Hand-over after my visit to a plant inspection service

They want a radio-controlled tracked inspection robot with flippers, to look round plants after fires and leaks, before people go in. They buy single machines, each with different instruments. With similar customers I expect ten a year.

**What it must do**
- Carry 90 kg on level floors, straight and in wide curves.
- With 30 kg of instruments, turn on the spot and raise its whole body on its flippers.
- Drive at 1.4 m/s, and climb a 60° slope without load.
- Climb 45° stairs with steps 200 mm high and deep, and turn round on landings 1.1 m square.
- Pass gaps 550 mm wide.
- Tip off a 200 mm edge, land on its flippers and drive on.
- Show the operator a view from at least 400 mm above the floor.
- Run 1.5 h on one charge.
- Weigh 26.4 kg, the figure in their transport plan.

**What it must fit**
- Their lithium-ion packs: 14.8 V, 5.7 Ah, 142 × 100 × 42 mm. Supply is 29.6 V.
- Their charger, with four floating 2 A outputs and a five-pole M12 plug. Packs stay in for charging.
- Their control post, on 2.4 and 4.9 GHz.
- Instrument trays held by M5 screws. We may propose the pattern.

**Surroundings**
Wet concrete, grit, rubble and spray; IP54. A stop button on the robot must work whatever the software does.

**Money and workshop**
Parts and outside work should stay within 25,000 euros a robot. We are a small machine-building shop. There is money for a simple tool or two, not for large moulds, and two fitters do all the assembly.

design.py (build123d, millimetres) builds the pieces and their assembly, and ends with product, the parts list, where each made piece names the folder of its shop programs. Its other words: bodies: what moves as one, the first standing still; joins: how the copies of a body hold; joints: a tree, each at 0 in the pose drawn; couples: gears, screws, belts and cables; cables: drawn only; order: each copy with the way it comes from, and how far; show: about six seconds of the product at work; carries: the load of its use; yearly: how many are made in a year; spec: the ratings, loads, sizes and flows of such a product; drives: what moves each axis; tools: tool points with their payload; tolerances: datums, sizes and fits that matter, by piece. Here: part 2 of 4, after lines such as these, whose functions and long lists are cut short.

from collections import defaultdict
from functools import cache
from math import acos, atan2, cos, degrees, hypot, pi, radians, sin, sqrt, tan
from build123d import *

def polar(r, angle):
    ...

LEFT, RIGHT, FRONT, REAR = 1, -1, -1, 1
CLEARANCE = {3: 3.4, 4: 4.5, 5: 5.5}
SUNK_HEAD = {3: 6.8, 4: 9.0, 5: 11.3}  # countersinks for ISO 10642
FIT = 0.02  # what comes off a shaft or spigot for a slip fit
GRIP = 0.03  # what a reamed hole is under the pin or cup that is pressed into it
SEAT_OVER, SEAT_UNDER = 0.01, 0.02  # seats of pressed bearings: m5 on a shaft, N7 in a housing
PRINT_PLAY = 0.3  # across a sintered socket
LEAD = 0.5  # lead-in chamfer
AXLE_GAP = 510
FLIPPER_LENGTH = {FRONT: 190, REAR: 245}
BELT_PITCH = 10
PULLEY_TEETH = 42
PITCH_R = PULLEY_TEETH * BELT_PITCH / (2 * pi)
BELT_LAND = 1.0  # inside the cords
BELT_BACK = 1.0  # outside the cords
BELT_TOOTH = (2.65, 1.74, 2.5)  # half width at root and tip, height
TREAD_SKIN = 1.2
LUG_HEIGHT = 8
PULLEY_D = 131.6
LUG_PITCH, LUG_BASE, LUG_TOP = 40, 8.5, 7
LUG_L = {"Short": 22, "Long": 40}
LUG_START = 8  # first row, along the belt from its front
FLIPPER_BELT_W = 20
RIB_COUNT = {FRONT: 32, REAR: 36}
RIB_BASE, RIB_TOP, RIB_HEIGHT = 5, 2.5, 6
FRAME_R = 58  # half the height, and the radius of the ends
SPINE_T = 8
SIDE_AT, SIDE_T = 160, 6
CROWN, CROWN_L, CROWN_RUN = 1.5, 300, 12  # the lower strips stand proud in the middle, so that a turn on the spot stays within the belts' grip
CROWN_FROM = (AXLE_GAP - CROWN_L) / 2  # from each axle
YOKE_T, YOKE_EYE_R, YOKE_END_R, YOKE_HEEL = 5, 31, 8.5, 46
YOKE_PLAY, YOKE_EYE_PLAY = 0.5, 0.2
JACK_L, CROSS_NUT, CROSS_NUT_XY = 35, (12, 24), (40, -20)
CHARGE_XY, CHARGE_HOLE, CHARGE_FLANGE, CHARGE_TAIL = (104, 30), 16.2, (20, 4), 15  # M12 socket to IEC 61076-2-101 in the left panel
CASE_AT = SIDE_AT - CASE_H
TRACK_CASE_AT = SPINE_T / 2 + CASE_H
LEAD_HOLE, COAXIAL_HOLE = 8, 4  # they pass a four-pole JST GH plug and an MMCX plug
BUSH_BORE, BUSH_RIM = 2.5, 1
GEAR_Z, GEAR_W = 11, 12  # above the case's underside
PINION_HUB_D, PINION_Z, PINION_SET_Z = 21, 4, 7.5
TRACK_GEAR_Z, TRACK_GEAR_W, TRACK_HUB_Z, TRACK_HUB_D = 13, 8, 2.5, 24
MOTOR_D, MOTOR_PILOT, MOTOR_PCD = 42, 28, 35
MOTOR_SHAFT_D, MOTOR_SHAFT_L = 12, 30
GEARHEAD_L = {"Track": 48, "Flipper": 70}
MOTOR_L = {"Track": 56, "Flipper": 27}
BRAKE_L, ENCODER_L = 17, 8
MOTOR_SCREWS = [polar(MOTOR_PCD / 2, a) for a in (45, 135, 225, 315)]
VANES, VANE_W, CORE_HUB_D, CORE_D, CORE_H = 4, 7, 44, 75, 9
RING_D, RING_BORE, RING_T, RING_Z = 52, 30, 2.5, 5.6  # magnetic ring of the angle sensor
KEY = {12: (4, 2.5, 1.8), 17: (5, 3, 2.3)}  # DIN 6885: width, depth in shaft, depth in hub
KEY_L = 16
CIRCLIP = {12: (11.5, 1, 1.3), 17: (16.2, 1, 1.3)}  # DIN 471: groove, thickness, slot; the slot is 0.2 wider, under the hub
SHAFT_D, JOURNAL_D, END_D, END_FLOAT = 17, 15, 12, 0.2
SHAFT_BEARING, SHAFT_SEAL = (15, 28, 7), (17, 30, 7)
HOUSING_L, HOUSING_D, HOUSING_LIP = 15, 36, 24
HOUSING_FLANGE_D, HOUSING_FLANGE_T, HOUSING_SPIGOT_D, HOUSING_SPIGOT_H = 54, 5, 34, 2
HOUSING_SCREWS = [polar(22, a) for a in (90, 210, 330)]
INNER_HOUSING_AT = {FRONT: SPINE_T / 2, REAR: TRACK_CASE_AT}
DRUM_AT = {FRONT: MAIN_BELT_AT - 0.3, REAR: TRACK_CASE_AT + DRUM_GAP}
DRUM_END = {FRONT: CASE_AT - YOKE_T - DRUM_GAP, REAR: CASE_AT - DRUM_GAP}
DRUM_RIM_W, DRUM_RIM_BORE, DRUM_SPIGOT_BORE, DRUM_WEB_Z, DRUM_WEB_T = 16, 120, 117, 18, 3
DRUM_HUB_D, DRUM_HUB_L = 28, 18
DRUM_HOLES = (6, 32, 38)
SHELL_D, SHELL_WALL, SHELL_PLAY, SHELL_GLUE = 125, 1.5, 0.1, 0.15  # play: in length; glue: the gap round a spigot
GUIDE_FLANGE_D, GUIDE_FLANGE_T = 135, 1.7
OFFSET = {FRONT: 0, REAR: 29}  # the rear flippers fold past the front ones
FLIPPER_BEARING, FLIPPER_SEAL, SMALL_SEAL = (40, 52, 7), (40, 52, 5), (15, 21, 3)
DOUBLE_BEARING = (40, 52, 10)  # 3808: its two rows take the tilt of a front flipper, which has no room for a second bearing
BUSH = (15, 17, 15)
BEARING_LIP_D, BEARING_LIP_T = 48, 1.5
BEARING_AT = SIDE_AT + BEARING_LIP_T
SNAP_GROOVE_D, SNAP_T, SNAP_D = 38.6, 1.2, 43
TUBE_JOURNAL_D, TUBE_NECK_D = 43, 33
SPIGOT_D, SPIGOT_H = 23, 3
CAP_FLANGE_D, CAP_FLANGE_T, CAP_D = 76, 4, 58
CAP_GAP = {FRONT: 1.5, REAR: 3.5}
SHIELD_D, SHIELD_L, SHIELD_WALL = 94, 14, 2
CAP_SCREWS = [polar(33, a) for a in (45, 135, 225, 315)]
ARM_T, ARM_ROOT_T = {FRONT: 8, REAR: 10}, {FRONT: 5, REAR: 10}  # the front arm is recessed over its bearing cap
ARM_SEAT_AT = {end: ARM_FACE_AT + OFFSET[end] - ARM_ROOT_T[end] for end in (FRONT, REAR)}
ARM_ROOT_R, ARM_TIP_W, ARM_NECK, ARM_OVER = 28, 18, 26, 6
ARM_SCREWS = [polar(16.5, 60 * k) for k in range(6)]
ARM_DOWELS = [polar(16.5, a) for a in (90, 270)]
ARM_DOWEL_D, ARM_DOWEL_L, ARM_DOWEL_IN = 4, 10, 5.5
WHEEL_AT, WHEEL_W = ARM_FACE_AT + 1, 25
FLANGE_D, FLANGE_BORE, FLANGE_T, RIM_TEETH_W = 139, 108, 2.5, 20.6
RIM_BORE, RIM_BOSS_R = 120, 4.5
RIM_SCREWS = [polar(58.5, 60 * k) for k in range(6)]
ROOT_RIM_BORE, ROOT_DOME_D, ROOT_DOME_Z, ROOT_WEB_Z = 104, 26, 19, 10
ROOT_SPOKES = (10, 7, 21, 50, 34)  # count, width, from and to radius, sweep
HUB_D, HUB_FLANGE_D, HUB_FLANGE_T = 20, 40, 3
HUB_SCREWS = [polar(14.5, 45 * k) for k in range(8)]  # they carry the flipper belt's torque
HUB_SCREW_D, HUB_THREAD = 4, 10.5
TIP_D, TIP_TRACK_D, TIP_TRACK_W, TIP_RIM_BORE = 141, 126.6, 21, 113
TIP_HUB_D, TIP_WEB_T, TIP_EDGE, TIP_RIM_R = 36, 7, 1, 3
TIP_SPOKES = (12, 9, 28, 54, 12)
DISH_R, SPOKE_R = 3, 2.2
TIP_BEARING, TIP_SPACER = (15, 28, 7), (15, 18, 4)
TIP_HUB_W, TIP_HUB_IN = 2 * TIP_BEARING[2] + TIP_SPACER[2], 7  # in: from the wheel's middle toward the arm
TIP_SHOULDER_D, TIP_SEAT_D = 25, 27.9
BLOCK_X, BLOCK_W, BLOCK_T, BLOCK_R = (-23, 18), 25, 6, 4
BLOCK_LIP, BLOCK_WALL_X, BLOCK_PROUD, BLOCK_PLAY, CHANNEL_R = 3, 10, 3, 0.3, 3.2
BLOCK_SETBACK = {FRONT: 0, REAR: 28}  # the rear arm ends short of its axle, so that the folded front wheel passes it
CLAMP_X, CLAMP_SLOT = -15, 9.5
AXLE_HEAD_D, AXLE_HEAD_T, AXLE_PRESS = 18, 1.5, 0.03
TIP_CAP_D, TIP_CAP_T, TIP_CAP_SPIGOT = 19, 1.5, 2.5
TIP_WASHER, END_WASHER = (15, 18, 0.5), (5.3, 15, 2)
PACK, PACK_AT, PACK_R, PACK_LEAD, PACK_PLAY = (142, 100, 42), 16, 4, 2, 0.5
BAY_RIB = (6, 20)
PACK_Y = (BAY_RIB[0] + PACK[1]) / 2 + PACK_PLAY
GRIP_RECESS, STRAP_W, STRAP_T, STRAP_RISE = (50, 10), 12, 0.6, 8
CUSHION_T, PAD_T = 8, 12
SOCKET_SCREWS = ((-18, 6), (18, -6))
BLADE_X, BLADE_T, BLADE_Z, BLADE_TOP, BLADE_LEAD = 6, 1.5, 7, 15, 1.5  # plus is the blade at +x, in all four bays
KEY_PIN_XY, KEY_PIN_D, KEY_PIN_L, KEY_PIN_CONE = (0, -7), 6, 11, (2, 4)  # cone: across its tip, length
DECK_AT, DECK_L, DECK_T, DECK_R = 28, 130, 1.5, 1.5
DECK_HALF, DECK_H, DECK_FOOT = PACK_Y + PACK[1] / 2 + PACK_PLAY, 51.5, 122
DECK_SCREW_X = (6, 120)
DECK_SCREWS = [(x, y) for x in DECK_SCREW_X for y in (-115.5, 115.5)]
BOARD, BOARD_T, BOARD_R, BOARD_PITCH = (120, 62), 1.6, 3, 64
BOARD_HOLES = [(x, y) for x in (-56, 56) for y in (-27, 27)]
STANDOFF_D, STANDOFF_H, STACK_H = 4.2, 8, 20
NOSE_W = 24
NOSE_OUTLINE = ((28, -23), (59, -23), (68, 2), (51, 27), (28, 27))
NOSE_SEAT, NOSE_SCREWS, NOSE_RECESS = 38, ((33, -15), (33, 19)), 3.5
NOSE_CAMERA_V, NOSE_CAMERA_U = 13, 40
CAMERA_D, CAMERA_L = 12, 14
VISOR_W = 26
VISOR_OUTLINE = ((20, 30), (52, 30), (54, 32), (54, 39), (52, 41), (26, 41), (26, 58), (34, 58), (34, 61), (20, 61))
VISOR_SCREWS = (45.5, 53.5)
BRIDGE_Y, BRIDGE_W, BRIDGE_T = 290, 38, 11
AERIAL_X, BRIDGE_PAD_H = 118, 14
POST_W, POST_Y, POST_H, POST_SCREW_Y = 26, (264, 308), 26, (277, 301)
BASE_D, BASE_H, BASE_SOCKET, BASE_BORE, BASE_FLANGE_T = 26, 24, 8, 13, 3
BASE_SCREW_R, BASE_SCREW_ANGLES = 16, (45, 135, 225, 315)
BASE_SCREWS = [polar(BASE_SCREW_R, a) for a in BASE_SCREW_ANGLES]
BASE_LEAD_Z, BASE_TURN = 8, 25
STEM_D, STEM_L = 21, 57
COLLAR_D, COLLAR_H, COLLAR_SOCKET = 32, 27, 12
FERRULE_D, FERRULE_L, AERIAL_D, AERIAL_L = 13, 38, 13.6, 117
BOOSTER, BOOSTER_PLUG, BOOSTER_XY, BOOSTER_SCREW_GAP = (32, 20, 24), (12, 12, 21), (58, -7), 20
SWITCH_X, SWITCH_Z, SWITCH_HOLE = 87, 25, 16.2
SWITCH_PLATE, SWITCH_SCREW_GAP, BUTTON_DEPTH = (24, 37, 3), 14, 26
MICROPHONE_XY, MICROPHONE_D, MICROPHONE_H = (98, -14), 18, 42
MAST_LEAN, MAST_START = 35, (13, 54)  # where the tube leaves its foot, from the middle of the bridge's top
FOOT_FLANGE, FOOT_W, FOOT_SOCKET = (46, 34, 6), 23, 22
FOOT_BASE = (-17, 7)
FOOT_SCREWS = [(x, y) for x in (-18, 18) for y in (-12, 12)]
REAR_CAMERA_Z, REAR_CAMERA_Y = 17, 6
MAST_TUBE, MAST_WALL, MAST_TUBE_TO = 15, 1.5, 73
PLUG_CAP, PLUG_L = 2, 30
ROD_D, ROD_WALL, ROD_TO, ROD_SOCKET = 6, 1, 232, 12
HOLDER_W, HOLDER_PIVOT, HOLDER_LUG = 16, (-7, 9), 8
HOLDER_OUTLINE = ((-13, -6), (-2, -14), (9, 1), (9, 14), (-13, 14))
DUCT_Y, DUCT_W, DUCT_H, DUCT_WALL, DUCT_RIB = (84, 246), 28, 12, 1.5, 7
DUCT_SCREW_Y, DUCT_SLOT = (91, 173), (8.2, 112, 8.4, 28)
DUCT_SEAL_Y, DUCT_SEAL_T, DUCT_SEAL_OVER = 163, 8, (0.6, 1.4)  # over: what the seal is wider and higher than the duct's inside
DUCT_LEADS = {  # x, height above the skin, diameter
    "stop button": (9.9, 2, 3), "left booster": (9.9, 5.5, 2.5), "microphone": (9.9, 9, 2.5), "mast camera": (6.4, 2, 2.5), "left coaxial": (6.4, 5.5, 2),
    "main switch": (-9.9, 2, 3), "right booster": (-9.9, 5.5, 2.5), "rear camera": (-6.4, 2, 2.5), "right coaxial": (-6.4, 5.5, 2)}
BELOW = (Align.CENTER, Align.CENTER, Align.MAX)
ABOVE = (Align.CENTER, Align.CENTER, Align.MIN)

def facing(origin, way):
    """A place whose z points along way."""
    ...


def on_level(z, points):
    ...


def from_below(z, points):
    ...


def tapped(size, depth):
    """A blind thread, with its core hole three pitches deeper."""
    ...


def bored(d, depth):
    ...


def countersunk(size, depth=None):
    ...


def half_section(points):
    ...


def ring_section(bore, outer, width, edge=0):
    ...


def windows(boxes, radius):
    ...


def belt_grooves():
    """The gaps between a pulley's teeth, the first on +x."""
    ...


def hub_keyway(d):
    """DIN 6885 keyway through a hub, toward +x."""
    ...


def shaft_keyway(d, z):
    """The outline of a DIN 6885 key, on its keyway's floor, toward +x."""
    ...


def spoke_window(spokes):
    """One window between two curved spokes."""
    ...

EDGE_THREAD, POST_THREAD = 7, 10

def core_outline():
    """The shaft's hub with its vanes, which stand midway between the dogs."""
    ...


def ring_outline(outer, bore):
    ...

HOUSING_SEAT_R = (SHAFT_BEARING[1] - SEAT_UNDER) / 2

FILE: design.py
HOUSING_SECTION = [(HOUSING_LIP / 2, -HOUSING_SPIGOT_H), ((HOUSING_SPIGOT_D - FIT) / 2, -HOUSING_SPIGOT_H, LEAD), ((HOUSING_SPIGOT_D - FIT) / 2, 0),
                   (HOUSING_FLANGE_D / 2, 0, LEAD), (HOUSING_FLANGE_D / 2, HOUSING_FLANGE_T, LEAD), (HOUSING_D / 2, HOUSING_FLANGE_T), (HOUSING_D / 2, HOUSING_L, LEAD),
                   (SHAFT_SEAL[1] / 2, HOUSING_L, LEAD), (SHAFT_SEAL[1] / 2, HOUSING_L - SHAFT_SEAL[2]), (HOUSING_SEAT_R, HOUSING_L - SHAFT_SEAL[2], 0.3),
                   (HOUSING_SEAT_R, 0), (HOUSING_LIP / 2, 0)]


def make_shaft_housing():
    with BuildPart() as housing:
        revolve(half_section(HOUSING_SECTION), Axis.Z)
        with Locations(*HOUSING_SCREWS):
            Hole(CLEARANCE[4] / 2)
    return housing.part


HUB_AT = WHEEL_AT + FLANGE_T - HUB_FLANGE_T
HUB_L = ROOT_DOME_Z - FLANGE_T + HUB_FLANGE_T
END_THREAD = 11


def shaft_section(end):
    """Only the inner bearing's seat is tight. The outer bearing, shut in its gear case, slides on and is held by retaining compound."""
    seat, journal, running, stub = (SHAFT_D - FIT) / 2, (JOURNAL_D + SEAT_OVER) / 2, (JOURNAL_D - FIT) / 2, (END_D - FIT) / 2
    inner, outer = INNER_HOUSING_AT[end] + SHAFT_BEARING[2], CASE_AT - SHAFT_BEARING[2] - END_FLOAT
    hub = HUB_AT + OFFSET[end]
    if end == FRONT:
        start = [(0, SPINE_T / 2 - 1), (journal, SPINE_T / 2 - 1, LEAD)]
    else:
        start = [(0, SPINE_T / 2 + 0.5), (stub, SPINE_T / 2 + 0.5, 0.3), (stub, TRACK_CASE_AT - TRACK_HUB_Z), (journal, TRACK_CASE_AT - TRACK_HUB_Z, LEAD)]
    return [*start, (journal, inner), (seat, inner, 0.3), (seat, outer, 0.3), (running, outer),
            (running, hub, LEAD), (stub, hub), (stub, hub + HUB_L - 0.5, LEAD), (0, hub + HUB_L - 0.5)]


def shaft_keys(end):
    """Diameter and middle of each key."""
    reach = DRUM_WEB_Z + DRUM_HUB_L / 2
    keys = [(SHAFT_D, DRUM_AT[end] + reach), (SHAFT_D, DRUM_END[end] - reach), (END_D, HUB_AT + OFFSET[end] + (HUB_L - 0.5) / 2)]
    return keys + [(END_D, TRACK_CASE_AT - (TRACK_HUB_Z + TRACK_GEAR_Z + TRACK_GEAR_W) / 2)] * (end == REAR)


def shaft_clips(end):
    """Diameter, the face that each circlip bears on, and the side on which it lies."""
    clips = [(SHAFT_D, DRUM_AT[end] + DRUM_WEB_Z, -1), (SHAFT_D, DRUM_END[end] - DRUM_WEB_Z, 1)]
    return clips + [(END_D, TRACK_CASE_AT - TRACK_GEAR_Z - TRACK_GEAR_W, -1)] * (end == REAR)


def clip_groove(d, face, way):
    """Bottom diameter and lower flank of a circlip's groove; it reaches under the hub."""
    groove, thickness, slot = CIRCLIP[d]
    return groove, face - thickness if way < 0 else face + thickness - slot, slot


def make_track_shaft(end):
    section = shaft_section(end)
    with BuildPart() as shaft:
        revolve(half_section(section), Axis.Z)
        for clip in shaft_clips(end):
            groove, z, slot = clip_groove(*clip)
            extrude(Plane.XY.offset(z) * ring_outline(SHAFT_D + 1, groove), slot, mode=Mode.SUBTRACT)
        for d, z in shaft_keys(end):
            extrude(shaft_keyway(d, z), d, mode=Mode.SUBTRACT)
        with Locations((0, 0, section[-1][1])):
            tapped(5, END_THREAD)
    return shaft.part


def make_front_shaft():
    return make_track_shaft(FRONT)


def make_rear_shaft():
    return make_track_shaft(REAR)


def drum_section(flange):
    web, spigot, start = DRUM_WEB_Z + DRUM_WEB_T, SHELL_D / 2 - SHELL_WALL - SHELL_GLUE, -GUIDE_FLANGE_T * flange
    rim = [(GUIDE_FLANGE_D / 2, start, 0.3), (GUIDE_FLANGE_D / 2, 0, 0.3), (PULLEY_D / 2, 0)] if flange else [(PULLEY_D / 2, 0, 0.3)]
    return [(DRUM_RIM_BORE / 2, start, LEAD), *rim, (PULLEY_D / 2, DRUM_RIM_W, 0.3), (spigot, DRUM_RIM_W), (spigot, web, LEAD), (DRUM_HUB_D / 2, web),
            (DRUM_HUB_D / 2, DRUM_WEB_Z + DRUM_HUB_L, LEAD), (SHAFT_D / 2, DRUM_WEB_Z + DRUM_HUB_L, LEAD), (SHAFT_D / 2, DRUM_WEB_Z, 0.3),
            (DRUM_SPIGOT_BORE / 2, DRUM_WEB_Z), (DRUM_SPIGOT_BORE / 2, DRUM_RIM_W - 1), (DRUM_RIM_BORE / 2, DRUM_RIM_W - 2.5)]


def make_drum_wheel(flange=False):
    """Toothed end of a drum."""
    count, d, r = DRUM_HOLES
    with BuildPart() as wheel:
        revolve(half_section(drum_section(flange)), Axis.Z)
        extrude(belt_grooves(), DRUM_RIM_W, mode=Mode.SUBTRACT)
        hub_keyway(SHAFT_D)
        with PolarLocations(r, count):
            Hole(d / 2)
    return wheel.part


def make_guide_wheel():
    """The drum wheel beside the nose, with the flange that guides the belt."""
    return make_drum_wheel(flange=True)


def shell_length(end):
    return DRUM_END[end] - DRUM_AT[end] - 2 * DRUM_RIM_W - SHELL_PLAY


def make_drum_shell(end):
    with BuildPart() as shell:
        extrude(ring_outline(SHELL_D, SHELL_D - 2 * SHELL_WALL), shell_length(end))
    return shell.part


def make_front_drum_shell():
    return make_drum_shell(FRONT)


def make_rear_drum_shell():
    return make_drum_shell(REAR)


CORE_AT = CASE_AT + GEAR_Z
SNAP_AT = {FRONT: BEARING_AT + DOUBLE_BEARING[2], REAR: BEARING_AT + FLIPPER_BEARING[2]}
ARM_THREAD = {FRONT: 8.5, REAR: 11.5}


def tube_section(end):
    arm, seat, start = ARM_SEAT_AT[end], (FLIPPER_BEARING[0] + SEAT_OVER) / 2, CASE_AT + RING_Z
    journal, land, spigot = TUBE_JOURNAL_D / 2 - FIT, (FLIPPER_BEARING[0] - FIT) / 2, (SPIGOT_D - FIT) / 2
    return [(BUSH[1] / 2, start, LEAD), (RING_BORE / 2 - FIT, start, 0.3), (RING_BORE / 2 - FIT, start + RING_T), (TUBE_NECK_D / 2, start + RING_T), (TUBE_NECK_D / 2, CORE_AT),
            (CORE_D / 2, CORE_AT), (CORE_D / 2, CORE_AT + CORE_H), (journal, CORE_AT + CORE_H), (journal, BEARING_AT, 0.3), (seat, BEARING_AT), (seat, SNAP_AT[end]),
            (land, SNAP_AT[end] + SNAP_T), (land, arm, LEAD),
            (spigot, arm), (spigot, arm + SPIGOT_H, 0.3), (SMALL_SEAL[1] / 2, arm + SPIGOT_H, 0.2), (SMALL_SEAL[1] / 2, arm), (BUSH[1] / 2, arm, 0.3)]


def make_flipper_shaft(end):
    """Tube round the track shaft; its inner end is the shock absorber's core."""
    arm, core = ARM_SEAT_AT[end], core_outline()
    with BuildPart() as tube:
        revolve(half_section(tube_section(end)), Axis.Z)
        with BuildSketch(Plane.XY.offset(CORE_AT)):
            Circle(CORE_D)
            add(core, mode=Mode.SUBTRACT)
        extrude(amount=CORE_H, mode=Mode.SUBTRACT)
        extrude(Plane.XY.offset(SNAP_AT[end]) * ring_outline(CORE_D, SNAP_GROOVE_D), SNAP_T + 0.1, mode=Mode.SUBTRACT)
        with Locations(*on_level(arm, ARM_SCREWS)):
            tapped(4, ARM_THREAD[end])
        with Locations(*on_level(arm, ARM_DOWELS)):
            bored(ARM_DOWEL_D - GRIP, ARM_DOWEL_IN + 0.5)
    return tube.part


def make_front_flipper_shaft():
    return make_flipper_shaft(FRONT)


def make_rear_flipper_shaft():
    return make_flipper_shaft(REAR)


def cap_length(end):
    return ARM_SEAT_AT[end] - CAP_GAP[end] - SIDE_AT - SIDE_T


def cap_section(end):
    length, guide, seat, lip = cap_length(end), FLIPPER_BEARING[1] / 2, (FLIPPER_BEARING[1] - SEAT_UNDER) / 2, BEARING_LIP_D / 2
    pilot = SNAP_AT[end] - SIDE_AT - SIDE_T
    floor = length - FLIPPER_SEAL[2] - (FLIPPER_BEARING[2] + 1) * (end == REAR)
    return [(guide, 0, 0.3), (CAP_FLANGE_D / 2, 0, LEAD), (CAP_FLANGE_D / 2, CAP_FLANGE_T, LEAD), (CAP_D / 2, CAP_FLANGE_T), (CAP_D / 2, length, LEAD),
            (seat, length, LEAD), (seat, floor), (lip, floor), (lip, pilot), (guide, pilot)]


def make_bearing_cap(end):
    """Clamps the flipper bearing and carries the seal; the long one holds a second bearing."""
    with BuildPart() as cap:
        revolve(half_section(cap_section(end)), Axis.Z)
        with Locations(*CAP_SCREWS):
            Hole(CLEARANCE[4] / 2)
    return cap.part


def make_front_bearing_cap():
    return make_bearing_cap(FRONT)


def make_rear_bearing_cap():
    return make_bearing_cap(REAR)


SHIELD_SECTION = [(FLIPPER_BEARING[0] / 2 + 0.01, 0, 0.3), (SHIELD_D / 2, 0, 1), (SHIELD_D / 2, SHIELD_L, LEAD), (SHIELD_D / 2 - SHIELD_WALL, SHIELD_L),
                  (SHIELD_D / 2 - SHIELD_WALL, SHIELD_WALL), (FLIPPER_BEARING[0] / 2 + 0.01, SHIELD_WALL, 0.3)]


def make_dirt_shield():
    """Cup behind a rear arm, which keeps grit from the seal."""
    with BuildPart() as shield:
        revolve(half_section(SHIELD_SECTION), Axis.Z)
    return shield.part


# ---------------------------------------------------------------- flippers


def arm_outline(end):
    length, half = FLIPPER_LENGTH[end] - BLOCK_SETBACK[end], ARM_TIP_W / 2
    neck = length - ARM_NECK
    touch = polar(ARM_ROOT_R, degrees(atan2(half, neck) + acos(ARM_ROOT_R / hypot(neck, half))))
    with BuildSketch() as outline:
        with BuildLine():
            Polyline((touch[0], -touch[1]), (neck, -half), (length + ARM_OVER, -half), (length + ARM_OVER, half), (neck, half), touch)
            ThreePointArc(touch, (-ARM_ROOT_R, 0), (touch[0], -touch[1]))
        make_face()
        fillet(outline.vertices().group_by(Axis.X)[-1], 2)
        with Locations((length + CLAMP_X, 0)):
            SlotOverall(CLAMP_SLOT, CLEARANCE[5], mode=Mode.SUBTRACT)
    return outline.sketch


ARM_RECESS_D = CAP_D + 2 * CAP_GAP[FRONT]


def make_arm(end):
    with BuildPart() as arm:
        extrude(arm_outline(end), ARM_T[end])
        if end == FRONT:
            Cylinder(ARM_RECESS_D / 2, ARM_T[end] - ARM_ROOT_T[end], align=ABOVE, mode=Mode.SUBTRACT)
        Hole(SPIGOT_D / 2)
        with Locations(*on_level(ARM_T[end], ARM_SCREWS)):
            countersunk(4)
        with Locations(*ARM_DOWELS):
            Hole(ARM_DOWEL_D / 2)
    return arm.part


def make_front_arm():
    return make_arm(FRONT)


def make_rear_arm():
    return make_arm(REAR)


def block_outline(end):
    x0, x1 = BLOCK_X[0] - BLOCK_SETBACK[end], BLOCK_X[1]
    with BuildSketch() as outline:
        with Locations(((x0 + x1) / 2, 0)):
            RectangleRounded(x1 - x0, BLOCK_W, BLOCK_R)
    return outline.sketch


def make_tip_block(end=FRONT):
    """Slides on the arm's end: the jack screw in its wall tensions the flipper belt. z = 0 lies on the arm."""
    near, far, clamp = (x - BLOCK_SETBACK[end] for x in (BLOCK_WALL_X, BLOCK_X[1], CLAMP_X))
    deep, length = ARM_T[end] + BLOCK_PROUD, BLOCK_X[1] - BLOCK_X[0]
    with BuildPart() as block:
        extrude(Plane.XY.offset(-deep) * block_outline(end), deep + BLOCK_T)
        with Locations((near, 0, -BLOCK_LIP)):
            Box(length, BLOCK_W, deep, align=(Align.MAX, Align.CENTER, Align.MAX), mode=Mode.SUBTRACT)
        with BuildSketch():
            with Locations((near - length / 2, 0)):
                RectangleRounded(length, ARM_TIP_W + BLOCK_PLAY, CHANNEL_R)
        extrude(amount=-deep, mode=Mode.SUBTRACT)
        if end == REAR:
            with Locations((far, 0)):
                Box(length, BLOCK_W, deep, align=(Align.MIN, Align.CENTER, Align.MAX), mode=Mode.SUBTRACT)
        chamfer(block.edges().group_by(Axis.Z)[0], 1)
        Hole(TIP_BEARING[0] / 2)
        Cylinder(AXLE_HEAD_D / 2 + 0.25, AXLE_HEAD_T + 0.1, align=ABOVE, mode=Mode.SUBTRACT)
        with Locations((clamp, 0)):
            Hole(2.5)
        with Locations(facing((far, 0, -ARM_T[end] / 2), (1, 0, 0))):
            bored(3, far - near + 0.2)
    return block.part


def make_rear_tip_block():
    return make_tip_block(REAR)


TIP_AXLE_END = BLOCK_T + TIP_WASHER[2] + TIP_HUB_W - TIP_CAP_SPIGOT - 0.3
TIP_AXLE_SECTION = [(0, 0.1), (AXLE_HEAD_D / 2, 0.1, 0.3), (AXLE_HEAD_D / 2, 0.1 + AXLE_HEAD_T), ((TIP_BEARING[0] + AXLE_PRESS) / 2, 0.1 + AXLE_HEAD_T),
                    ((TIP_BEARING[0] + AXLE_PRESS) / 2, BLOCK_T - 0.5), ((TIP_BEARING[0] - FIT) / 2, BLOCK_T), ((TIP_BEARING[0] - FIT) / 2, TIP_AXLE_END, LEAD),
                    (0, TIP_AXLE_END)]


def make_tip_axle():
    """Pressed into the block; the end screw clamps the bearings' inner rings on it."""
    with BuildPart() as axle:
        revolve(half_section(TIP_AXLE_SECTION), Axis.Z)
        with Locations((0, 0, TIP_AXLE_END)):
            tapped(5, END_THREAD)
    return axle.part


TIP_CAP_SECTION = [(CLEARANCE[5] / 2, -TIP_CAP_SPIGOT), ((TIP_BEARING[0] - FIT) / 2, -TIP_CAP_SPIGOT, 0.3), ((TIP_BEARING[0] - FIT) / 2, 0), (TIP_CAP_D / 2, 0),
                   (TIP_CAP_D / 2, TIP_CAP_T, LEAD), (SUNK_HEAD[5] / 2, TIP_CAP_T), (CLEARANCE[5] / 2, TIP_CAP_T - (SUNK_HEAD[5] - CLEARANCE[5]) / 2)]


def make_tip_cap():
    """Clamps the inner rings, flush with the wheel's rim."""
    with BuildPart() as cap:
        revolve(half_section(TIP_CAP_SECTION), Axis.Z)
    return cap.part


def dish(hub_r, hub_z, rim_r, web_z, top):
    """The hollow between a wheel's domed hub and its rim, as a half section."""
    sag = (hub_z - web_z) * 0.12
    with BuildSketch(Plane.XZ) as hollow:
        with BuildLine():
            ThreePointArc((hub_r, hub_z), ((hub_r + rim_r) / 2, (hub_z + web_z) / 2 + sag), (rim_r, web_z))
            Polyline((rim_r, web_z), (rim_r, top), (0, top), (0, hub_z), (hub_r, hub_z))
        make_face()
        fillet(hollow.vertices().sort_by_distance((rim_r, web_z, 0))[0], DISH_R)
    return hollow.sketch


TIP_HUB_Z = {1: TIP_HUB_W - TIP_HUB_IN, -1: TIP_HUB_IN}  # outer and inner face
TIP_DISH = {way: (TIP_HUB_D / 2, z, TIP_RIM_BORE / 2, TIP_WEB_T / 2, WHEEL_W / 2) for way, z in TIP_HUB_Z.items()}
ROOT_DISH = (ROOT_DOME_D / 2, ROOT_DOME_Z, ROOT_RIM_BORE / 2, ROOT_WEB_Z, FLANGE_T + RIM_TEETH_W)
TIP_BLANK = [(0, -WHEEL_W / 2), (TIP_D / 2, -WHEEL_W / 2, TIP_EDGE), (TIP_D / 2, WHEEL_W / 2, TIP_EDGE), (0, WHEEL_W / 2)]


def make_tip_wheel():
    """Flanged idler, domed on the outside; its swept spokes give under a blow."""
    with BuildPart() as wheel:
        revolve(half_section(TIP_BLANK), Axis.Z)
        extrude(ring_outline(TIP_D + 1, TIP_TRACK_D), TIP_TRACK_W / 2, both=True, mode=Mode.SUBTRACT)
        for way, turn in ((1, 0), (-1, 180)):
            revolve(Rot(turn, 0, 0) * dish(*TIP_DISH[way]), Axis.Z, mode=Mode.SUBTRACT)
            with Locations(Rot(turn, 0, 0) * Pos(0, 0, TIP_HUB_Z[way])):
                bored(TIP_SEAT_D, TIP_BEARING[2])
        mouths = [edge for edge in wheel.edges().filter_by(GeomType.CIRCLE) if abs(2 * edge.radius - TIP_RIM_BORE) < 0.01 and abs(edge.arc_center.Z) > TIP_TRACK_W / 2]
        fillet(mouths, TIP_RIM_R)
        Hole(TIP_SHOULDER_D / 2)
        window = spoke_window(TIP_SPOKES)
        with BuildSketch():
            with PolarLocations(0, TIP_SPOKES[0]):
                add(window)
        extrude(amount=WHEEL_W, both=True, mode=Mode.SUBTRACT)
    return wheel.part


RIM_TOP = FLANGE_T + RIM_TEETH_W
RIM_BLANK = [(FLANGE_BORE / 2, FLANGE_T), (PULLEY_D / 2, FLANGE_T), (PULLEY_D / 2, RIM_TOP), (FLANGE_D / 2, RIM_TOP, 0.3), (FLANGE_D / 2, WHEEL_W, LEAD), (FLANGE_BORE / 2, WHEEL_W, LEAD)]


def rim_pocket(play=0):
    """The rim's bore, with six bosses that drive the spoked wheel."""
    with BuildSketch() as pocket:
        Circle(RIM_BORE / 2 - play)
        with Locations(*RIM_SCREWS):
            Circle(RIM_BOSS_R - 0.3 + play, mode=Mode.SUBTRACT)
        fillet(pocket.vertices(), 3.2 - play)
    return pocket.sketch


def make_root_rim():
    with BuildPart() as rim:
        revolve(half_section(RIM_BLANK), Axis.Z)
        extrude(belt_grooves(), RIM_TOP, mode=Mode.SUBTRACT)
        extrude(rim_pocket(), RIM_TOP, mode=Mode.SUBTRACT)
        with Locations(*from_below(FLANGE_T, RIM_SCREWS)):
            tapped(3, EDGE_THREAD)
    return rim.part


def make_root_flange():
    with BuildPart() as flange:
        extrude(ring_outline(FLANGE_D, FLANGE_BORE), FLANGE_T)
        with Locations(*on_level(FLANGE_T, RIM_SCREWS)):
            countersunk(3)
    return flange.part


def make_root_wheel():
    with BuildPart() as wheel:
        extrude(Plane.XY.offset(FLANGE_T) * rim_pocket(0.05), RIM_TEETH_W)
        revolve(dish(*ROOT_DISH), Axis.Z, mode=Mode.SUBTRACT)
        Hole(HUB_D / 2)
        window = mirror(spoke_window(ROOT_SPOKES), Plane.XZ, mode=Mode.PRIVATE)
        with BuildSketch():
            with PolarLocations(0, ROOT_SPOKES[0]):
                add(window)
        extrude(amount=WHEEL_W, both=True, mode=Mode.SUBTRACT)
        with Locations(*from_below(FLANGE_T, HUB_SCREWS)):
            tapped(HUB_SCREW_D, HUB_THREAD)
    return wheel.part


HUB_SECTION = [(END_D / 2, 0, LEAD), (HUB_FLANGE_D / 2, 0, 0.3), (HUB_FLANGE_D / 2, HUB_FLANGE_T, 0.3), ((HUB_D - FIT) / 2, HUB_FLANGE_T), ((HUB_D - FIT) / 2, HUB_L, LEAD), (END_D / 2, HUB_L, 0.3)]


def make_root_hub():
    with BuildPart() as hub:
        revolve(half_section(HUB_SECTION), Axis.Z)
        hub_keyway(END_D)
        with Locations(*from_below(0, HUB_SCREWS)):
            countersunk(HUB_SCREW_D, HUB_FLANGE_T)
    return hub.part


# ---------------------------------------------------------------- belts and treads


def on_belt(span, s, h=0):
    """The place s along the cords from the top of the first pulley and h outside them; its y points outward."""
    arc = pi * PITCH_R
    s %= 2 * (span + arc)
    if s < span:
        x, turn = s, 0
    elif s < span + arc:
        x, turn = span, (s - span) / PITCH_R
    elif s < 2 * span + arc:
        x, turn = 2 * span + arc - s, pi
    else:
        x, turn = 0, pi + (s - 2 * span - arc) / PITCH_R
    place = Location((x + (PITCH_R + h) * sin(turn), (PITCH_R + h) * cos(turn)), -degrees(turn))
    if span != AXLE_GAP or turn != pi:
        return place
    # The crowned strips press the lower run of a main belt down
    run = min(x, span - x)
    lean = degrees(atan2(CROWN, CROWN_FROM)) * (run < CROWN_FROM) * (-1 if x < span / 2 else 1)
    return Pos(0, -CROWN * min(run / CROWN_FROM, 1)) * place * Rot(0, 0, lean)


def belt_loop(span, h):
    with BuildSketch() as loop:
        with Locations((span / 2, 0)):
            SlotCenterToCenter(span, 2 * (PITCH_R + h))
        if span == AXLE_GAP:
            r = PITCH_R + h
            Polygon((0, 0), (0, -r), (CROWN_FROM, -r - CROWN), (span - CROWN_FROM, -r - CROWN), (span, -r), (span, 0), align=None)
    return loop.sketch


def make_timing_belt(span, width):
    root, tip, height = BELT_TOOTH
    tooth = ((-root, -BELT_LAND), (-tip, -BELT_LAND - height), (tip, -BELT_LAND - height), (root, -BELT_LAND))
    teeth = round(2 * span / BELT_PITCH) + PULLEY_TEETH
    with BuildPart() as belt:
        with BuildSketch():
            add(belt_loop(span, BELT_BACK))
            with BuildLine():
                Polyline(*(on_belt(span, (k + 0.5) * BELT_PITCH + u, h).position for k in range(teeth) for u, h in tooth), close=True)
            make_face(mode=Mode.SUBTRACT)
        extrude(amount=width)
    return belt.part


def stations(span, count, start, phase=0):
    """Even steps along a belt."""
    return [start + (k + phase) * 2 * (span + pi * PITCH_R) / count for k in range(count)]


def lug_row(span, along, base, top, height):
    """Sections of the lugs all round a belt."""
    foot = BELT_BACK + TREAD_SKIN / 2
    high = BELT_BACK + TREAD_SKIN + height - foot
    with BuildSketch() as lugs:
        with Locations(*(on_belt(span, s, foot) for s in along)):
            Polygon((-base / 2, 0), (base / 2, 0), (top / 2, high), (-top / 2, high), align=None)
    return lugs.sketch


def tread_skin(span):
    return belt_loop(span, BELT_BACK + TREAD_SKIN) - belt_loop(span, BELT_BACK)


LUG_SECTION = ((-LUG_BASE / 2, 0), (LUG_BASE / 2, 0), (LUG_TOP / 2, LUG_HEIGHT), (-LUG_TOP / 2, LUG_HEIGHT))
LUG_STATIONS = stations(AXLE_GAP, round(2 * (AXLE_GAP + pi * PITCH_R) / LUG_PITCH), -pi * PITCH_R / 2 - LUG_START)


def make_lug(kind):
    """Cut from rubber strip, and cold-vulcanised onto the main belt's back."""
    with BuildPart() as lug:
        with BuildSketch():
            Polygon(*LUG_SECTION, align=None)
        extrude(amount=LUG_L[kind])
    return lug.part


def make_short_lug():
    return make_lug("Short")


def make_long_lug():
    return make_lug("Long")


def rib_stations(end):
    return stations(FLIPPER_LENGTH[end], RIB_COUNT[end], FLIPPER_LENGTH[end] + pi * PITCH_R / 2, 0.5)


def flipper_ribs(end):
    return lug_row(FLIPPER_LENGTH[end], rib_stations(end), RIB_BASE, RIB_TOP, RIB_HEIGHT)


def make_flipper_tread(end):
    with BuildPart() as tread:
        extrude(tread_skin(FLIPPER_LENGTH[end]), FLIPPER_BELT_W)
        extrude(flipper_ribs(end), FLIPPER_BELT_W)
    return tread.part


def make_front_tread():
    return make_flipper_tread(FRONT)


def make_rear_tread():
    return make_flipper_tread(REAR)


# ---------------------------------------------------------------- battery bays and boards

DECK_STANDOFFS = [(DECK_L / 2 + x, k * BOARD_PITCH + y) for k in (-1, 0, 1) for x, y in BOARD_HOLES]


def make_deck():
    """Hat section: the battery bay below, the boards on top."""
    with BuildPart() as deck:
        with BuildSketch(Plane.YZ) as hat:
            inner = [(DECK_FOOT, 0), (DECK_HALF, 0), (DECK_HALF, DECK_H)]
            outer = [(DECK_HALF + DECK_T, DECK_H + DECK_T), (DECK_HALF + DECK_T, DECK_T), (DECK_FOOT, DECK_T)]
            with BuildLine():
                Polyline(*inner, *((-y, z) for y, z in inner[::-1]), *((-y, z) for y, z in outer[::-1]), *outer, close=True)
            make_face()
            for corners, radius in (((inner[2], outer[1]), DECK_R), ((inner[1], outer[0]), DECK_R + DECK_T)):
                fillet([v for v in hat.vertices() if any(hypot(abs(v.X) - y, v.Y - z) < 0.01 for y, z in corners)], radius)
        extrude(amount=DECK_L)
        with Locations(*DECK_STANDOFFS, *DECK_SCREWS):
            Hole(STANDOFF_D / 2)
    return deck.part


def make_bay_rib():
    """Cross member of the bottom skin, and the guide between two packs."""
    with BuildPart() as rib:
        Box(DECK_L, *BAY_RIB, align=(Align.MIN, Align.CENTER, Align.MIN))
        with Locations(*from_below(0, [(x, 0) for x in DECK_SCREW_X])):
            tapped(3, EDGE_THREAD)
    return rib.part


CUSHION = (DECK_L, PACK[1] - 4)
PAD = (2 * PACK_Y + PACK[1] - 2, PACK[2] - 4)
PAD_WINDOWS = [(e * PACK_Y - GRIP_RECESS[0] / 2 - 1, e * PACK_Y + GRIP_RECESS[0] / 2 + 1, -STRAP_W / 2 - 1, STRAP_W / 2 + 1) for e in (1, -1)]


def pad_outline(size, openings=()):
    with BuildSketch() as outline:
        RectangleRounded(*size, 4)
        windows(openings, 1)
    return outline.sketch


def make_bay_cushion():
    with BuildPart() as cushion:
        extrude(pad_outline(CUSHION), CUSHION_T)
    return cushion.part


def make_battery_pad():
    """On the side panel's back: presses the packs into their sockets, and has room for their straps."""
    with BuildPart() as pad:
        extrude(pad_outline(PAD, PAD_WINDOWS), PAD_T)
    return pad.part


def make_board():
    with BuildPart() as board:
        with BuildSketch():
            RectangleRounded(*BOARD, BOARD_R)
            with Locations(*BOARD_HOLES):
                Circle(1.6, mode=Mode.SUBTRACT)
        extrude(amount=BOARD_T)
    return board.part


def make_motor_board():
    return make_board()


def make_power_board():
    return make_board()


# ---------------------------------------------------------------- nose, bridge and mast


def make_nose():
    """Camera holder on the spine's front edge. x points forward, y up."""
    with BuildPart() as nose:
        with BuildSketch():
            Polygon(*NOSE_OUTLINE, align=None)
            Circle(YOKE_EYE_R + YOKE_PLAY, mode=Mode.SUBTRACT)
        extrude(amount=NOSE_W / 2, both=True)
        fillet(nose.edges().filter_by(Axis.Z).sort_by(Axis.X)[-3:], 2)
        with Locations((NOSE_SEAT, 0)):
            Box(NOSE_SEAT, 4 * FRAME_R, SPINE_T + PRINT_PLAY, align=(Align.MAX, Align.CENTER, Align.CENTER), mode=Mode.SUBTRACT)
        with Locations(facing((NOSE_CAMERA_U, NOSE_CAMERA_V, 0), (-1, 0, 0))):
            bored(CAMERA_D + PRINT_PLAY, FRAME_R)
        with Locations((NOSE_CAMERA_U + 3, NOSE_CAMERA_V)):
            Hole(2.2)
        with Locations(*on_level(NOSE_W / 2, NOSE_SCREWS)):
            CounterBoreHole(CLEARANCE[3] / 2, 3.1, NOSE_RECESS)
        with BuildSketch(Plane.XY.offset(-NOSE_W / 2)):
            with Locations(*NOSE_SCREWS):
                RegularPolygon(2.9, 6, major_radius=False)
        extrude(amount=NOSE_RECESS, mode=Mode.SUBTRACT)
    return nose.part


def visor_outline():
    with BuildSketch() as outline:
        Polygon(*VISOR_OUTLINE, align=None)
        fillet([v for v in outline.vertices() if abs(v.X - VISOR_OUTLINE[5][0]) < 0.01], 2.1)
    return outline.sketch


def make_visor():
    """Guards the distance sensor above the nose."""
    with BuildPart() as visor:
        extrude(visor_outline(), VISOR_W / 2, both=True)
        with Locations(*(facing((VISOR_OUTLINE[5][0], v, 0), (1, 0, 0)) for v in VISOR_SCREWS)):
            bored(CLEARANCE[3], 10)
    return visor.part


def post_outline():
    with BuildSketch() as outline:
        with Locations((0, sum(POST_Y) / 2 - BRIDGE_Y)):
            RectangleRounded(POST_W, POST_Y[1] - POST_Y[0], 4)
    return outline.sketch


POST_SCREWS = [(0, y - BRIDGE_Y) for y in POST_SCREW_Y]


def make_bridge_post():
    with BuildPart() as post:
        extrude(post_outline(), POST_H)
        with Locations(*POST_SCREWS):
            Hole(CLEARANCE[5] / 2)
    return post.part


BRIDGE_BASE_SCREWS = [(s * (AERIAL_X + x), y) for s in (1, -1) for x, y in (polar(BASE_SCREW_R, BASE_TURN + a) for a in BASE_SCREW_ANGLES)]
BOOSTER_SCREWS = [(k * BOOSTER_SCREW_GAP / 2, 0) for k in (1, -1)]
BRIDGE_BOOSTER_SCREWS = [(s * BOOSTER_XY[0] + x, BOOSTER_XY[1]) for s in (1, -1) for x, _ in BOOSTER_SCREWS]
BRIDGE_SWITCH_SCREWS = [s * SWITCH_X + k * SWITCH_SCREW_GAP / 2 for s in (1, -1) for k in (1, -1)]


def bridge_outline():
    with BuildSketch() as outline:
        SlotCenterToCenter(2 * AERIAL_X, BRIDGE_W)
    return outline.sketch


def make_bridge():
    with BuildPart() as bridge:
        extrude(bridge_outline(), BRIDGE_T)
        with Locations(*((s * AERIAL_X, 0) for s in (1, -1))):
            Cylinder(BRIDGE_W / 2, BRIDGE_PAD_H, align=ABOVE)
        with Locations(*on_level(BRIDGE_T, POST_SCREWS)):
            countersunk(5)
        with Locations(*FOOT_SCREWS):
            Hole(1.5)
        with Locations(MICROPHONE_XY):
            Hole(2)
        with Locations(*on_level(BRIDGE_PAD_H, BRIDGE_BASE_SCREWS)):
            tapped(3, EDGE_THREAD)
        with Locations(*from_below(0, BRIDGE_BOOSTER_SCREWS)):
            countersunk(3)
        with Locations(*(facing((x, BRIDGE_W / 2, BRIDGE_T / 2), (0, 1, 0)) for x in BRIDGE_SWITCH_SCREWS)):
            tapped(3, EDGE_THREAD)
    return bridge.part


BASE_SECTION = [(BASE_BORE / 2, 0), (BRIDGE_W / 2, 0, 0.3), (BRIDGE_W / 2, BASE_FLANGE_T, 0.3), (BASE_D / 2, BASE_FLANGE_T), (BASE_D / 2, BASE_H, LEAD),
                (STEM_D / 2, BASE_H, LEAD), (STEM_D / 2, BASE_H - BASE_SOCKET), (BASE_BORE / 2, BASE_H - BASE_SOCKET)]
STEM_SECTION = [(BASE_BORE / 2, 0), (STEM_D / 2 - FIT, 0, LEAD), (STEM_D / 2 - FIT, STEM_L, LEAD), (BASE_BORE / 2, STEM_L)]
COLLAR_SECTION = [(STEM_D / 2, 0, LEAD), (COLLAR_D / 2, 0, 1), (COLLAR_D / 2, COLLAR_H, 1), (FERRULE_D / 2 + 0.05, COLLAR_H, LEAD), (FERRULE_D / 2 + 0.05, COLLAR_SOCKET), (STEM_D / 2, COLLAR_SOCKET)]
COLLAR_SET_Z = (COLLAR_SOCKET / 2, (COLLAR_SOCKET + COLLAR_H) / 2)

def make_aerial_base():
    with BuildPart() as base:
        revolve(half_section(BASE_SECTION), Axis.Z)
        with Locations(*BASE_SCREWS):
            Hole(CLEARANCE[3] / 2)
        with Locations(facing((BASE_D / 2, 0, BASE_LEAD_Z), (1, 0, 0))):
            bored(COAXIAL_HOLE, BASE_D / 2)
    return base.part


def make_aerial_stem():
    with BuildPart() as stem:
        revolve(half_section(STEM_SECTION), Axis.Z)
    return stem.part


def make_aerial_collar():
    with BuildPart() as collar:
        revolve(half_section(COLLAR_SECTION), Axis.Z)
        with Locations(*(facing((0, COLLAR_D / 2, z), (0, 1, 0)) for z in COLLAR_SET_Z)):
            bored(4, COLLAR_D / 2)
    return collar.part


def switch_plate_outline():
    with BuildSketch() as outline:
        RectangleRounded(*SWITCH_PLATE[:2], 3, align=(Align.CENTER, Align.MIN))
        with Locations((0, SWITCH_Z)):
            Circle(SWITCH_HOLE / 2, mode=Mode.SUBTRACT)
        with Locations(*((k * SWITCH_SCREW_GAP / 2, BRIDGE_T / 2) for k in (1, -1))):
            Circle(CLEARANCE[3] / 2, mode=Mode.SUBTRACT)
    return outline.sketch


def make_switch_plate():
    with BuildPart() as plate:
        extrude(switch_plate_outline(), SWITCH_PLATE[2])
    return plate.part


MAST_AXIS = Location((0, *MAST_START), (-MAST_LEAN, 0, 0))


def make_mast_foot():
    """Socket of the mast, and holder of the rear camera."""
    reach = FOOT_W / 2
    corner = lambda across, along: tuple((MAST_AXIS * Pos(0, across, along)).position)[1:]
    with BuildPart() as foot:
        with BuildSketch():
            RectangleRounded(*FOOT_FLANGE[:2], 4)
        extrude(amount=FOOT_FLANGE[2])
        with BuildSketch(Plane.YZ) as column:
            Polygon((FOOT_BASE[0], FOOT_FLANGE[2]), (FOOT_BASE[1], FOOT_FLANGE[2]), corner(reach, 0), corner(-reach, 0), corner(-reach, -FOOT_SOCKET - 2), align=None)
            fillet(column.vertices().sort_by(Axis.Y)[-3:], 1.5)
        extrude(amount=reach, both=True)
        with Locations(facing((0, REAR_CAMERA_Y + CAMERA_L + 1, REAR_CAMERA_Z), (0, 1, 0))):
            Cylinder(CAMERA_D / 2 + 3, CAMERA_L + 1, align=BELOW)
            bored(CAMERA_D + PRINT_PLAY, CAMERA_L + 1)
        with Locations(facing((-reach, REAR_CAMERA_Y + 3, REAR_CAMERA_Z), (-1, 0, 0))):
            bored(4, reach)
        with Locations(MAST_AXIS):
            Box(MAST_TUBE + PRINT_PLAY, MAST_TUBE + PRINT_PLAY, FOOT_SOCKET, align=BELOW, mode=Mode.SUBTRACT)
            bored(6, 56)
        with Locations(*FOOT_SCREWS):
            Hole(CLEARANCE[3] / 2)
    return foot.part


def make_mast_tube():
    with BuildPart() as tube:
        with BuildSketch(Plane.XY.offset(-FOOT_SOCKET)):
            Rectangle(MAST_TUBE, MAST_TUBE)
            Rectangle(MAST_TUBE - 2 * MAST_WALL, MAST_TUBE - 2 * MAST_WALL, mode=Mode.SUBTRACT)
        extrude(amount=FOOT_SOCKET + MAST_TUBE_TO)
    return tube.part


def make_mast_plug():
    inside = MAST_TUBE - 2 * MAST_WALL - PRINT_PLAY
    with BuildPart() as plug:
        Box(inside, inside, PLUG_L, align=BELOW)
        chamfer(plug.edges().group_by(Axis.Z)[0], LEAD)
        Box(MAST_TUBE, MAST_TUBE, PLUG_CAP, align=ABOVE)
        with Locations((0, 0, PLUG_CAP)):
            CounterBoreHole(ROD_D / 2 - ROD_WALL, (ROD_D + PRINT_PLAY) / 2, PLUG_L)
    return plug.part


ROD_FROM = MAST_TUBE_TO + PLUG_CAP - PLUG_L


def make_mast_rod():
    with BuildPart() as rod:
        extrude(ring_outline(ROD_D, ROD_D - 2 * ROD_WALL), ROD_TO - ROD_FROM)
    return rod.part


def make_camera_holder():
    """Fork on the rod's top, which its screw squeezes onto the camera's lug."""
    with BuildPart() as holder:
        with BuildSketch(Plane.YZ) as side:
            Polygon(*HOLDER_OUTLINE, align=None)
            fillet(side.vertices(), 2)
        extrude(amount=HOLDER_W / 2, both=True)
        with Locations((0, HOLDER_PIVOT[0] + 6, HOLDER_PIVOT[1] - 6)):
            Box(HOLDER_LUG, 20, 20, align=(Align.CENTER, Align.MAX, Align.MIN), mode=Mode.SUBTRACT)
        with Locations(Rot(-MAST_LEAN, 0, 0)):
            bored(ROD_D + PRINT_PLAY, ROD_SOCKET + 2)
            Hole(ROD_D / 2 - ROD_WALL)
        with Locations(facing((0, *HOLDER_PIVOT), (1, 0, 0))):
            Hole(CLEARANCE[3] / 2)
    return holder.part


DUCT_INSIDE = (DUCT_W - 2 * DUCT_WALL, DUCT_H - DUCT_WALL)


def make_cable_duct():
    """Covers the leads from the bridge along the gap, down to their slots in the top skin."""
    y0, y1 = DUCT_Y
    channel = (DUCT_W - DUCT_RIB) / 2 - DUCT_WALL
    with BuildPart() as duct:
        with Locations((0, (y0 + y1) / 2)):
            Box(DUCT_W, y1 - y0, DUCT_H, align=ABOVE)
        chamfer(duct.edges().filter_by(Axis.X).group_by(Axis.Y)[0].sort_by(Axis.Z)[-1], 2.5)
        with Locations(*((s * (DUCT_RIB + channel) / 2, y0 + 12) for s in (1, -1))):
            Box(channel, y1 - y0, DUCT_INSIDE[1], align=(Align.CENTER, Align.MIN, Align.MIN), mode=Mode.SUBTRACT)
        with Locations((0, DUCT_SEAL_Y)):
            Box(DUCT_INSIDE[0], DUCT_SEAL_T, DUCT_INSIDE[1], align=ABOVE, mode=Mode.SUBTRACT)
        with Locations(*((0, y) for y in DUCT_SCREW_Y)):
            Hole(CLEARANCE[3] / 2)
    return duct.part


def duct_seal_outline():
    with BuildSketch() as outline:
        with Locations((0, DUCT_INSIDE[1] / 2)):
            Rectangle(*(size + over for size, over in zip(DUCT_INSIDE, DUCT_SEAL_OVER)))
    return outline.sketch


def make_duct_seal():
    """Squeezed onto the leads by the duct, so that no water runs along them into the body. y points up."""
    # A knife slit from each hole to the edge lets its lead in; the slits are not drawn
    with BuildPart() as seal:
        extrude(duct_seal_outline(), DUCT_SEAL_T)
        for x, y, d in DUCT_LEADS.values():
            with Locations((x, y)):
                Hole(d / 2)
    return seal.part


# ---------------------------------------------------------------- bought parts


def make_ring(bore, outer, width, edge=0):
    with BuildPart() as ring:
        revolve(half_section(ring_section(bore, outer, width, edge)), Axis.Z)
    return ring.part


def make_inner_ring(size):
    return make_ring(size[0], size[0] + 0.32 * (size[1] - size[0]), size[2], 0.2)


def make_outer_ring(size):
    return make_ring(size[0] + 0.32 * (size[1] - size[0]) + 0.5, size[1], size[2], 0.2)


def make_lip_seal(size):
    """The air side is at the top."""
    r, h, w = size[0] / 2, (size[1] - size[0]) / 2, size[2]
    shape = ((0.93, 1), (1, 0.9), (1, 0.1), (0.93, 0), (0.72, 0), (0.72, 0.7), (0.42, 0.7), (0.42, 0.1), (0.2, 0.05), (0, 0.25), (0, 0.32), (0.2, 0.7), (0, 0.88), (0, 0.96), (0.22, 1))
    with BuildPart() as seal:
        revolve(half_section([(r + a * h, b * w) for a, b in shape]), Axis.Z)
    return seal.part


def make_open_ring(bore, outer, thickness, lugs=0):
    with BuildPart() as ring:
        with BuildSketch():
            Circle(outer / 2)
            if lugs:
                with Locations(*((s * 3.2, -bore / 2 - lugs / 2 + 0.4) for s in (1, -1))):
                    Circle(lugs / 2 + 0.2)
                    Circle(0.85, mode=Mode.SUBTRACT)
            Circle(bore / 2, mode=Mode.SUBTRACT)
            Rectangle(2.6, outer, align=(Align.CENTER, Align.MAX), mode=Mode.SUBTRACT)
        extrude(amount=thickness)
    return ring.part


def make_circlip(d):
    return make_open_ring(CIRCLIP[d][0], CIRCLIP[d][0] + 3.8, CIRCLIP[d][1], 3.4)


def make_cable_bush(hole, length, bore=BUSH_BORE):
    """Without a bore, a blanking plug."""
    # The slit by which it goes over its lead is not drawn
    head = hole / 2 + BUSH_RIM
    with BuildPart() as bush:
        revolve(half_section([(bore / 2, 1), (head, 1), (head, 0), (hole / 2, 0), (hole / 2, -length), (bore / 2, -length)]), Axis.Z)
    return bush.part


def make_key(d):
    with BuildPart() as key:
        with BuildSketch():
            SlotOverall(KEY_L, KEY[d][0])
        extrude(amount=KEY[d][0])
        chamfer(key.edges().filter_by(Plane.XY), 0.2)
    return key.part


def make_dowel(d, length):
    return make_ring(0, d, length, 0.1 * min(d, 5))


SCREW_HEADS = {"ISO4762": {3: (5.5, 3, 2.5), 4: (7, 4, 3), 5: (8.5, 5, 4)}, "ISO7380": {3: (5.7, 1.65, 2), 4: (7.6, 2.2, 2.5), 5: (9.5, 2.75, 3)},
               "ISO10642": {3: (6.72, 1.86, 2), 4: (8.96, 2.48, 2.5), 5: (11.2, 3.1, 3)}, "ISO4026": {3: (3, 0, 1.5), 4: (4, 0, 2), 5: (5, 0, 2.5)}}  # across, high, key


def make_screw(standard, d, length):
    head, high, key = SCREW_HEADS[standard][d]
    top = {"ISO4762": [(d / 2, 0), (head / 2, 0), (head / 2, high, 0.1 * d), (0, high)],
           "ISO7380": [(d / 2, 0), (head / 2, 0), (head / 2, 0.15 * high), (0.42 * head, 0.55 * high), (0.26 * head, high), (0, high)],
           "ISO10642": [(d / 2, -high), (head / 2, 0), (0, 0)], "ISO4026": [(d / 2, 0), (0, 0)]}[standard]
    with BuildPart() as screw:
        revolve(half_section([(0, -length), (d / 2, -length, 0.1 * d), *top]), Axis.Z)
        with BuildSketch(Plane.XY.offset(top[-1][1])):
            RegularPolygon(key / 2, 6, major_radius=False)
        extrude(amount=-0.4 * d, mode=Mode.SUBTRACT)
    return screw.part


def make_jack_screw():
    """A set screw with a ball point."""
    with BuildPart() as screw:
        Cylinder(2.5, JACK_L, align=BELOW)
        fillet(screw.edges().sort_by(Axis.Z)[0], 2.4)
        with BuildSketch():
            RegularPolygon(SCREW_HEADS["ISO4026"][5][2] / 2, 6, major_radius=False)
        extrude(amount=-3, mode=Mode.SUBTRACT)
    return screw.part


def make_hex_screw(d, length, across, high):
    with BuildPart() as screw:
        revolve(half_section([(0, -length), (d / 2, -length, 0.1 * d), (d / 2, 0), (0, 0)]), Axis.Z)
        with BuildSketch():
            RegularPolygon(across / 2, 6, major_radius=False)
        extrude(amount=high)
    return screw.part


def make_hexagon(across, height, bore, stud=0):
    """A nut; with a stud, a spacer."""
    with BuildPart() as nut:
        with BuildSketch():
            RegularPolygon(across / 2, 6, major_radius=False)
        extrude(amount=height)
        with Locations((0, 0, height)):
            bored(bore, min(height, 8))
        if stud:
            Cylinder(bore / 2, stud, align=BELOW)
    return nut.part


def make_clinch_nut():
    with BuildPart() as nut:
        Cylinder(3.15, 1.5, align=ABOVE)
        Cylinder(STANDOFF_D / 2, 0.9, align=BELOW)
        Hole(1.5)
    return nut.part


def make_gearhead(kind):
    with BuildPart() as head:
        Cylinder(MOTOR_D / 2, GEARHEAD_L[kind], align=BELOW)
        chamfer(head.edges().filter_by(GeomType.CIRCLE), LEAD)
        Cylinder((MOTOR_PILOT - FIT) / 2, 2, align=ABOVE)
        with Locations((0, 0, 2)):
            bored(MOTOR_SHAFT_D + 0.1, 18)
        with Locations(*MOTOR_SCREWS):
            bored(4, 10)
    return head.part


def make_motor_part(kind, part):
    """Motor, brake or encoder, one behind the other."""
    lengths = (GEARHEAD_L[kind], MOTOR_L[kind], BRAKE_L, ENCODER_L)
    with BuildPart() as can:
        with Locations((0, 0, -sum(lengths[:part]))):
            Cylinder((MOTOR_D - 2 * part) / 2, lengths[part], align=BELOW)
        chamfer(can.edges().filter_by(GeomType.CIRCLE), LEAD)
    return can.part


MOTOR_KEY_Z = (PINION_Z + GEAR_Z + GEAR_W) / 2


def make_gearhead_shaft():
    with BuildPart() as shaft:
        revolve(half_section([(0, -16), ((MOTOR_SHAFT_D - FIT) / 2, -16), ((MOTOR_SHAFT_D - FIT) / 2, MOTOR_SHAFT_L, LEAD), (0, MOTOR_SHAFT_L)]), Axis.Z)
        extrude(shaft_keyway(MOTOR_SHAFT_D, MOTOR_KEY_Z), MOTOR_SHAFT_D, mode=Mode.SUBTRACT)
    return shaft.part


def make_block(size, radius=0, holes=(), d=3, depth=6):
    """A cased unit, standing on z = 0, with tapped holes in its underside."""
    with BuildPart() as block:
        Box(*size, align=ABOVE)
        if radius:
            fillet(block.edges().filter_by(Axis.Z), radius)
        if holes:
            with Locations(*from_below(0, holes)):
                bored(d, depth)
    return block.part


def make_battery():
    """z points from its contacts to its grip. Upside down, it stops on the socket's pin 5 mm short of the blades."""
    with BuildPart() as pack:
        add(make_block((PACK[1], PACK[2], PACK[0]), PACK_R))
        chamfer(pack.edges().group_by(Axis.Z)[0], PACK_LEAD)
        with BuildSketch():
            with Locations((-BLADE_X, 0), (BLADE_X, 0)):
                Rectangle(BLADE_T + 2 * BLADE_LEAD, 8.2 + 2 * BLADE_LEAD)
        extrude(amount=BLADE_LEAD, taper=45, mode=Mode.SUBTRACT)
        with Locations((-BLADE_X, 0), (BLADE_X, 0)):
            Box(BLADE_T, 8.2, 7, align=ABOVE, mode=Mode.SUBTRACT)
        with Locations(*from_below(0, [KEY_PIN_XY])):
            CounterSinkHole(KEY_PIN_D / 2 + 0.1, KEY_PIN_D / 2 + 0.6, KEY_PIN_L + 1, counter_sink_angle=60)
        with Locations((0, 0, PACK[0])):
            Box(GRIP_RECESS[0], PACK[2], GRIP_RECESS[1], align=BELOW, mode=Mode.SUBTRACT)
    return pack.part


def make_battery_strap():
    """The loop over the grip's recess, by which a finger draws the pack."""
    wide, high = GRIP_RECESS[0], GRIP_RECESS[1] + STRAP_RISE
    with BuildPart() as strap:
        with BuildSketch(Plane.XZ):
            with Locations((0, PACK[0] + STRAP_RISE - high / 2)):
                RectangleRounded(wide, high, PACK_R)
                RectangleRounded(wide - 2 * STRAP_T, high - 2 * STRAP_T, PACK_R - STRAP_T, mode=Mode.SUBTRACT)
        extrude(amount=STRAP_W / 2, both=True)
    return strap.part


def make_socket_blade():
    tip = PACK_AT - SPINE_T / 2 + 6
    with BuildPart() as blade:
        with BuildSketch(Plane.YZ):
            Polygon((-4, BLADE_Z - 2), (BLADE_TOP, BLADE_Z - 2), (BLADE_TOP, BLADE_Z + 2), (4, BLADE_Z + 2), (4, tip), (-4, tip), align=None)
        extrude(amount=BLADE_T / 2, both=True)
        chamfer(blade.edges().group_by(Axis.Z)[-1], LEAD)
    return blade.part


def make_battery_socket():
    """Its coned pin, off the middle, keys the pack and centres it before the blades enter."""
    high, (nose, cone) = PACK_AT - SPINE_T / 2, KEY_PIN_CONE
    with BuildPart() as socket:
        Box(46, 22, 4, align=ABOVE)
        Box(26, 22, high, align=ABOVE)
        with Locations((*KEY_PIN_XY, high + KEY_PIN_L - cone)):
            Cylinder(KEY_PIN_D / 2, KEY_PIN_L - cone, align=BELOW)
            Cone(KEY_PIN_D / 2, nose / 2, cone, align=ABOVE)
        with Locations((-BLADE_X, 0), (BLADE_X, 0)):
            add(make_socket_blade(), mode=Mode.SUBTRACT)
        with Locations(*SOCKET_SCREWS):
            Hole(CLEARANCE[3] / 2)
    return socket.part


def make_charge_socket():
    """The flange seats on z = 0."""
    with BuildPart() as socket:
        Cylinder(CHARGE_FLANGE[0] / 2, CHARGE_FLANGE[1], align=ABOVE)
        Cylinder(8, CHARGE_TAIL, align=BELOW)
        extrude(Plane.XY.offset(CHARGE_FLANGE[1]) * ring_outline(12, 8.4), -9, mode=Mode.SUBTRACT)
    return socket.part


def make_charge_cap():
    with BuildPart() as cap:
        revolve(half_section([(0, 1), (4.5, 1), (4.5, -6), (6, -6, LEAD), (6, 0), (8, 0), (8, 6, 1), (0, 6)]), Axis.Z)
    return cap.part
